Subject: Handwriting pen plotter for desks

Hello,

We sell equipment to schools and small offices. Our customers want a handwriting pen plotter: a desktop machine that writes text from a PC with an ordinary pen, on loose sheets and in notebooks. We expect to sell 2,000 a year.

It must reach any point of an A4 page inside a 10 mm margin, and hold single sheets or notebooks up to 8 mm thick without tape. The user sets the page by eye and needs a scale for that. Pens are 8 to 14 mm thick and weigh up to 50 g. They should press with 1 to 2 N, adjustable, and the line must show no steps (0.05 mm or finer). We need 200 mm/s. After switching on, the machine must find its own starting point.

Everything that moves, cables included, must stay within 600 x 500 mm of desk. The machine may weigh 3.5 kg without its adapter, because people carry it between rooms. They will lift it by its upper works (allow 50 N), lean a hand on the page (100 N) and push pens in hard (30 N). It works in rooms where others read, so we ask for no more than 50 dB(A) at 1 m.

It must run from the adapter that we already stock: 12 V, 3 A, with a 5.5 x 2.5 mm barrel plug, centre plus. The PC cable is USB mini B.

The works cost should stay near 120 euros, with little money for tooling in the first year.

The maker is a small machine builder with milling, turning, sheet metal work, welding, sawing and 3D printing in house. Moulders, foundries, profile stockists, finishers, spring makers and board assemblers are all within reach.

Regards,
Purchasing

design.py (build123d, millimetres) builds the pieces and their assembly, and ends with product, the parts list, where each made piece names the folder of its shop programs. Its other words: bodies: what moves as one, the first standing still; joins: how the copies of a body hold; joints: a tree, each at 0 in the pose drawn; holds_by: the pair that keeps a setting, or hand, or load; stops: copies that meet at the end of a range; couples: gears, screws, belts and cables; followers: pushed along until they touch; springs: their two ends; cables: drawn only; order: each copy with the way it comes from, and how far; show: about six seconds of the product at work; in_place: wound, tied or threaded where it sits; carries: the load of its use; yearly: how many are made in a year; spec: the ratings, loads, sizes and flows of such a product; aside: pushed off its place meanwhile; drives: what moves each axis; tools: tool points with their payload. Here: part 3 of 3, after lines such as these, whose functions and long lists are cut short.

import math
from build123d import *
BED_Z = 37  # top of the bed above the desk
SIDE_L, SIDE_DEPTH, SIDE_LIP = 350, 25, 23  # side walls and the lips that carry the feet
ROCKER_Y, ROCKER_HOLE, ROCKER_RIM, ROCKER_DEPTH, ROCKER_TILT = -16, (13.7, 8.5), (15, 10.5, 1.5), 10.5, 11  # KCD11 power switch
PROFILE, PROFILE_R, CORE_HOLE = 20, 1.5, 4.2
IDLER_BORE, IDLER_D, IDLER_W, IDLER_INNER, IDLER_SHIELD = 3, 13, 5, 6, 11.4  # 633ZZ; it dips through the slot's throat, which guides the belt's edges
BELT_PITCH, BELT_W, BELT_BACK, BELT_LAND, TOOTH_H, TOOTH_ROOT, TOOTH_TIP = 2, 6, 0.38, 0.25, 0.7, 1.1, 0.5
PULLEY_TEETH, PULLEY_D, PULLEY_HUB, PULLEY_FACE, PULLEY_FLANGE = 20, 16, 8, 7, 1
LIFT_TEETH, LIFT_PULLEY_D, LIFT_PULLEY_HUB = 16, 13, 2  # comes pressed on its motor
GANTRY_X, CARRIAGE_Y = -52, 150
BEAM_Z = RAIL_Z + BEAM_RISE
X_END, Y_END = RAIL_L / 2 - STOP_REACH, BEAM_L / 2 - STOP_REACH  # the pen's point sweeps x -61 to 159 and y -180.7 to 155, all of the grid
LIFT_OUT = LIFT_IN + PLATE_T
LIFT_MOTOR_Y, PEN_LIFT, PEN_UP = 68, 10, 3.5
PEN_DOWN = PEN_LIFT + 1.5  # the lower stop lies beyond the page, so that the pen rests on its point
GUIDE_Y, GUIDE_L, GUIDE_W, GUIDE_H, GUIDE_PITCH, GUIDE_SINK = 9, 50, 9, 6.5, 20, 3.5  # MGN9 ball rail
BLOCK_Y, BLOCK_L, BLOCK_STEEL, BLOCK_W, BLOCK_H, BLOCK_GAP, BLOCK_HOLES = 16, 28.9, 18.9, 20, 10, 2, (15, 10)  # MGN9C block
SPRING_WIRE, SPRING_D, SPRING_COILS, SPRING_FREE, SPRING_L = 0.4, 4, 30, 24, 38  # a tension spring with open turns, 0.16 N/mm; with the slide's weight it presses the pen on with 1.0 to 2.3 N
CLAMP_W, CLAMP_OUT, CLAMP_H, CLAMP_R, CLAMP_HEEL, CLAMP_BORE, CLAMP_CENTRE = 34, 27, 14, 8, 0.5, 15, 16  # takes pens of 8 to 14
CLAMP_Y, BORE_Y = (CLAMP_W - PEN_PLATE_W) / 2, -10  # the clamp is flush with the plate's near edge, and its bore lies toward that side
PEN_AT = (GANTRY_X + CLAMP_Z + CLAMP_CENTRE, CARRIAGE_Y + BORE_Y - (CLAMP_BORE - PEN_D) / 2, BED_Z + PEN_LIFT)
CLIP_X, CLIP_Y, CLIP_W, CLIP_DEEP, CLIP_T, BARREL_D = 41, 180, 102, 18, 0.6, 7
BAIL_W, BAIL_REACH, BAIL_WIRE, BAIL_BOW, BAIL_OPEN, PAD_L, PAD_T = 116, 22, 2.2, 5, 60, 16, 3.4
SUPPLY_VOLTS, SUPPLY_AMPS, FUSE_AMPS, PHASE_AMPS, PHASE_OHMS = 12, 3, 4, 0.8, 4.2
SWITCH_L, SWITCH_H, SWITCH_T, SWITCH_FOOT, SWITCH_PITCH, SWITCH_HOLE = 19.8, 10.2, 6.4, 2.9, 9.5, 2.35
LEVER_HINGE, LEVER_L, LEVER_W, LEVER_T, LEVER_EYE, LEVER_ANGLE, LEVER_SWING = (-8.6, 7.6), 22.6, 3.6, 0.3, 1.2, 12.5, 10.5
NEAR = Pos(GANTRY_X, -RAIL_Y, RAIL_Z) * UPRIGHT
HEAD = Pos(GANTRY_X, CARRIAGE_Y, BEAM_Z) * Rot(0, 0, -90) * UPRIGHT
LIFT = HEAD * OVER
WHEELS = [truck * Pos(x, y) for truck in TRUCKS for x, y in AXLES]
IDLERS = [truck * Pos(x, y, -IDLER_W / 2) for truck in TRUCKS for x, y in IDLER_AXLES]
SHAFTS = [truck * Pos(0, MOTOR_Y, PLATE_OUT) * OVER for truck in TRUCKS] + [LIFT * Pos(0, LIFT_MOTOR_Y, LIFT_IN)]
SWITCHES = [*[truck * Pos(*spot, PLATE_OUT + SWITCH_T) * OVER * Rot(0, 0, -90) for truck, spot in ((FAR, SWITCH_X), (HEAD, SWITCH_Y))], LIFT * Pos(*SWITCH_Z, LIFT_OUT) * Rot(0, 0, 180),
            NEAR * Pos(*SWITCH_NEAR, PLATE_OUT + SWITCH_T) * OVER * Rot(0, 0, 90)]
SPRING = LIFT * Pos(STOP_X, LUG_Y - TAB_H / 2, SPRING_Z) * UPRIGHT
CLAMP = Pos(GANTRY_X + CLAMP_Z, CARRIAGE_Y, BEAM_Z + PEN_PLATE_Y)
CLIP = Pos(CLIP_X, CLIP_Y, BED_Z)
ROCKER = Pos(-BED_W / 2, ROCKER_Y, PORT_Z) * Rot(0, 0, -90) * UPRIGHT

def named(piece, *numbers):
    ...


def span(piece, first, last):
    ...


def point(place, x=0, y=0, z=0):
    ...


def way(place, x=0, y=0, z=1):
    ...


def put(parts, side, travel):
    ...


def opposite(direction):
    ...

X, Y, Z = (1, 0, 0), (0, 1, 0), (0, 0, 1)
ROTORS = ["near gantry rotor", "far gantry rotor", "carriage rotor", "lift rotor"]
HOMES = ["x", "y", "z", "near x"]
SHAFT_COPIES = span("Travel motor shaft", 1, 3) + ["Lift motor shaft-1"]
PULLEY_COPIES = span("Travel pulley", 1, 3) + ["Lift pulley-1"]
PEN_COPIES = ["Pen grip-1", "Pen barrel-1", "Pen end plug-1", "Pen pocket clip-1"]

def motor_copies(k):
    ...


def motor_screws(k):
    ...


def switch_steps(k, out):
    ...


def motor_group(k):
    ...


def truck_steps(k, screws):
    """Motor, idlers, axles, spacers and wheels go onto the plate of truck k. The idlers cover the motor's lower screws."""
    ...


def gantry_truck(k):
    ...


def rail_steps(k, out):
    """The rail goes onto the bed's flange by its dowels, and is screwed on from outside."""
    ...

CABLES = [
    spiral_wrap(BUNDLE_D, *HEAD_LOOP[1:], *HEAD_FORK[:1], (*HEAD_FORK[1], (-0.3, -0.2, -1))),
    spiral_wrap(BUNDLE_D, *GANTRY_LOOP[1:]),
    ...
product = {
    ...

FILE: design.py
    "joints": [
        {"name": "x", "type": "slide", "on": "base", "moves": "gantry", "at": point(NEAR), "axis": X, "range": [-X_END - GANTRY_X, X_END - GANTRY_X]},
        {"name": "y", "type": "slide", "on": "gantry", "moves": "carriage", "at": point(HEAD), "axis": Y, "range": [-Y_END - CARRIAGE_Y, Y_END - CARRIAGE_Y]},
        {"name": "z", "type": "slide", "on": "carriage", "moves": "pen slide", "at": point(LIFT, 0, BLOCK_Y, LIFT_OUT + GUIDE_H / 2), "axis": Z, "range": [-PEN_DOWN, PEN_UP]},
        *[{"name": rotor, "type": "hinge", "on": "gantry" if k < 2 else "carriage", "moves": rotor, "at": point(SHAFTS[k]), "axis": way(SHAFTS[k])} for k, rotor in enumerate(ROTORS)],
        *[{"name": f"wheel {n}", "type": "hinge", "on": "gantry" if n <= 8 else "carriage", "moves": f"wheel {n}", "at": point(place), "axis": way(place)} for n, place in enumerate(WHEELS, 1)],
        *[{"name": f"idler {n}", "type": "hinge", "on": "gantry" if n <= 4 else "carriage", "moves": f"idler {n}", "at": point(place, z=IDLER_W / 2), "axis": way(place)} for n, place in enumerate(IDLERS, 1)],
        *[{"name": f"{axis} home", "type": "hinge", "on": body, "moves": f"{axis} home lever", "at": point(place, *LEVER_HINGE, SWITCH_T / 2), "axis": way(place, z=-1), "range": [0, LEVER_SWING]}
          for axis, body, place in zip(HOMES, ("gantry", "carriage", "carriage", "gantry"), SWITCHES)],
        # The bail doesn't stay open: a torsion spring inside the barrel shuts it on the page
        {"name": "paper clip", "type": "hinge", "on": "base", "moves": "bail", "at": point(CLIP, z=BARREL_D / 2), "axis": opposite(X), "range": [0, BAIL_OPEN], "holds_by": ["Paper clip bail-1", "Paper clip base-1"]},
        {"name": "power", "type": "hinge", "on": "base", "moves": "rocker", "at": point(ROCKER, z=ROCKER_RIM[2] / 2), "axis": Z, "range": [0, 2 * ROCKER_TILT], "holds_by": ["Power rocker-1", "Power switch-1"]},
    ],
    "stops": [
        {"joint": "x", "at": -X_END - GANTRY_X, "between": ["Wheel-1", "Belt anchor-1"]}, {"joint": "x", "at": X_END - GANTRY_X, "between": ["Wheel-2", "Belt anchor-2"]},
        {"joint": "y", "at": -Y_END - CARRIAGE_Y, "between": ["Wheel-10", "Belt anchor-5"]}, {"joint": "y", "at": Y_END - CARRIAGE_Y, "between": ["Wheel-9", "Belt anchor-6"]},
        {"joint": "z", "at": PEN_UP, "between": ["Belt bracket-1", "Stop screw-1"]},
        {"joint": "z", "at": -PEN_DOWN, "between": ["Belt bracket-1", "Stop screw-2"]},  # met only with the clamp empty: a pen lands on the page before it
    ],
    "couples": [
        *[{"follows": ROTORS[k], "drive": axis, "ratio": sign * 360 / (PULLEY_TEETH * BELT_PITCH), "between": [PULLEY_COPIES[k], f"Belt bight-{k + 1}"]} for k, (axis, sign) in enumerate((("x", -1), ("x", 1), ("y", 1)))],
        # The lift belt only pulls up: once the pen has landed, the rotor turns on and the crimp sinks away from the fork
        {"follows": "lift rotor", "drive": "z", "ratio": -360 / (LIFT_TEETH * BELT_PITCH), "between": ["Lift pulley-1", "Lift belt-1"]},
        *[{"follows": f"wheel {n}", "drive": "x" if n <= 8 else "y", "between": [f"Wheel-{n}", ("End rail-1", "End rail-2", "Beam-1")[(n - 1) // 4]], "friction": True} for n in range(1, 13)],
        *[{"follows": f"idler {n}", "drive": "x" if n <= 4 else "y", "between": [f"Idler bearing outer ring-{n}", ("Rail belt-1", "Rail belt-2", "Beam belt-1")[(n - 1) // 2]], "friction": True} for n in range(1, 7)],
    ],
    "followers": [
        {"joint": "x home", "between": ["Home switch lever-1", "Striker screw-1"], "toward": -1},
        {"joint": "y home", "between": ["Home switch lever-2", "Far gantry plate-1"], "toward": -1},
        {"joint": "z home", "between": ["Home switch lever-3", "Belt bracket-1"], "toward": -1},
        {"joint": "near x home", "between": ["Home switch lever-4", "Striker screw-2"], "toward": -1},
    ],
    "springs": [{"copy": "Lift spring-1", "from": ["pen slide", point(SPRING)], "to": ["carriage", point(SPRING, z=SPRING_L)]}],
    "drives": [  # peak is the holding torque at the drivers' 0.8 A; rated is half of that
        {"joint": "x", "by": ["Travel motor-1", "Travel motor shaft-1"], "rated": 10, "peak": 20, "speed": 200},
        {"joint": "x", "by": ["Travel motor-2", "Travel motor shaft-2"], "rated": 10, "peak": 20, "speed": 200},
        {"joint": "y", "by": ["Travel motor-3", "Travel motor shaft-3"], "rated": 10, "peak": 20, "speed": 200},
        {"joint": "z", "by": ["Lift motor-1", "Lift motor shaft-1"], "rated": 10, "peak": 20, "speed": 80},
    ],
    "tools": [{"on": "Pen grip-1", "at": PEN_AT, "payload_kg": 0.05}],
    "cables": CABLES,
    "order": [
        {"put": ["Bed-1"]},
        put(span("Cover standoff", 1, 2), Z, 30),
        put(["Paper clip base-1", "Paper clip bail-1", "Paper clip pads-1"], Z, 15), put(span("Rivet", 1, 2), Z, 10),
        put(["Power switch-1", "Power rocker-1"], opposite(X), 22),
        *rail_steps(1, opposite(Y)), *rail_steps(2, Y),
        put(span("Foot", 1, 4) + span("Foot washer", 1, 4), opposite(Z), 15), put(span("Foot screw", 1, 4), opposite(Z), 20),
        *[motor_group(k) for k in (1, 2, 3)],
        {"group": "pen holder", "steps": [{"put": ["Pen plate-1"]}, put("Pen clamp-1", X, 10), put(span("Clamp screw", 1, 2), opposite(X), 12), put("Thumb screw-1", Y, 30)]},
        {"group": "lift", "steps": [
            {"put": ["Lift plate-1"]}, put(["Guide rail-1", "Guide block-1"], X, 15), {**put(span("Guide screw", 1, 2), X, 12), "aside": {"Guide block-1": [0, 0, GUIDE_Y - BLOCK_Y]}}, put(span("Stop screw", 1, 2), X, 10),
            put(motor_copies(4) + [SHAFT_COPIES[3], PULLEY_COPIES[3]], opposite(X), 20), put(motor_screws(4), X, 10), put("Cable clip-2", opposite(X), 10), put("Clip screw-2", opposite(X), 10),
            *switch_steps(3, X), put("Post nut-1", X, 5), put("Spring post-1", X, 20), put("Post nut-2", opposite(X), 8),
            {"put": ["Lift belt-1", "Lift belt bight-1"], "in_place": "threaded"}, put("Belt crimp-1", opposite(Z), 10),
            put(span("Keeper spacer", 1, 2), X, 10), put("Belt keeper-1", Z, 30), put(span("Keeper screw", 1, 2), X, 15)]},
        {"group": "head", "steps": [
            {"put": ["Carriage plate-1"]}, *switch_steps(2, opposite(X)), *truck_steps(3, span("Carriage axle screw", 1, 4)), put(span("Long spacer", 1, 4), X, 25),
            put("@lift", X, 40), put(span("Axle washer", 7, 8), X, 8), put(span("Lock nut", 9, 12), X, 10),
            put("Belt bracket-1", X, 15), put("@pen holder", X, 15), put(span("Pen plate screw", 1, 4), X, 10), put("Lift spring-1", opposite(Y), 25)]},
        gantry_truck(1), gantry_truck(2),
        {"group": "gantry", "steps": [  # the leads of the near motor and the near home switch lie under the strip; a truck rolls on with its eccentrics slack, and they are set afterwards
            {"put": ["Beam-1"]}, put("Slot cover strip-1", opposite(X), 10), put("@head", Y, 110), put("Belt anchor-5", opposite(Y), 20), put("Belt anchor-6", Y, 20),
            put("@truck 1", opposite(Y), 15), put("Beam screw-1", opposite(Y), 15), put("@truck 2", Y, 15), put("Beam screw-2", Y, 15),
            {"put": ["Beam belt-1", "Belt bight-3"], "in_place": "threaded"}, put(span("Anchor screw", 5, 6), Z, 8), put("Cable clip-1", Y, 10), put("Clip screw-1", Y, 10)]},
        {"put": span("Rail belt", 1, 2), "in_place": "threaded"}, put("@gantry", X, 260), {"put": span("Belt bight", 1, 2), "in_place": "threaded"},
        # The anchors are set flush with the rails' ends: pushed against a pair of them with the power off, the gantry stands square
        put(named("Belt anchor", 1, 3), opposite(X), 20), put(named("Belt anchor", 2, 4), X, 20), put(span("Anchor screw", 1, 4), Z, 8), put(span("Hammer nut", 1, 2), X, 10), put("Striker screw-1", Y, 15), put("Striker screw-2", opposite(Y), 15),
        put("Grommet-1", Z, 10), put("Wall clip screw-1", opposite(X), 15), put("Cable clip-3", X, 25), put("Wall clip nut-1", X, 25),  # once the leads are through the bed
        {"group": "controller", "steps": [{"put": ["Long cover-1"]}, put(span("Board standoff", 1, 4), opposite(Z), 10), put("Controller board-1", Z, 25), put(span("Board screw", 1, 4), Z, 10)]},
        {"put": ["@controller"], "path": [[SIDE_LIP, 0, 0], [0, 0, -30]]}, put(span("Cover screw", 1, 2) + span("Cover lip screw", 1, 2), opposite(Z), 12),  # once the leads are plugged in
        put(PEN_COPIES, Z, 50),
    ],
    "show": [
        {"move": {"x": 20, "y": -60}, "seconds": 0.5}, {"move": {"z": -PEN_LIFT}, "seconds": 0.2}, {"move": {"x": 60}, "seconds": 0.35}, {"move": {"z": 0}, "seconds": 0.2},
        {"move": {"x": 40, "y": -40}, "seconds": 0.25}, {"move": {"z": -PEN_LIFT}, "seconds": 0.2}, {"move": {"y": -85}, "seconds": 0.35}, {"move": {"z": 0}, "seconds": 0.2},
        {"move": {"x": 85, "y": -45}, "seconds": 0.35}, {"move": {"z": -PEN_LIFT}, "seconds": 0.2}, {"move": {"x": 125}, "seconds": 0.3}, {"move": {"y": -85}, "seconds": 0.3},
        {"move": {"x": 85}, "seconds": 0.3}, {"move": {"y": -45}, "seconds": 0.3}, {"move": {"z": 0}, "seconds": 0.2},
        {"move": {"x": -45, "y": -310}, "seconds": 1.4}, {"move": {"z": -PEN_LIFT}, "seconds": 0.2}, {"move": {"x": 130}, "seconds": 0.9}, {"move": {"z": 0}, "seconds": 0.2},
    ],
    "carries": [{"on": ["Bed-1"], "newtons": 20}],
    "spec": {
        "grams": 2800,
        "volts": SUPPLY_VOLTS, "watts": 32,
        "loads": [  # a hand leans on the page, lifts the plotter by its beam, and pushes a pen into the clamp
            {"on": "Bed-1", "newtons": 100, "way": opposite(Z), "at": [0, 0, BED_Z]},
            {"on": "Beam-1", "newtons": 50, "way": Z, "at": [GANTRY_X, 0, BEAM_Z - PROFILE / 2]},
            {"on": "Pen clamp-1", "newtons": 30, "way": opposite(Z), "at": point(CLAMP, CLAMP_OUT - 2, BORE_Y, CLAMP_H)},
        ],
    },
}
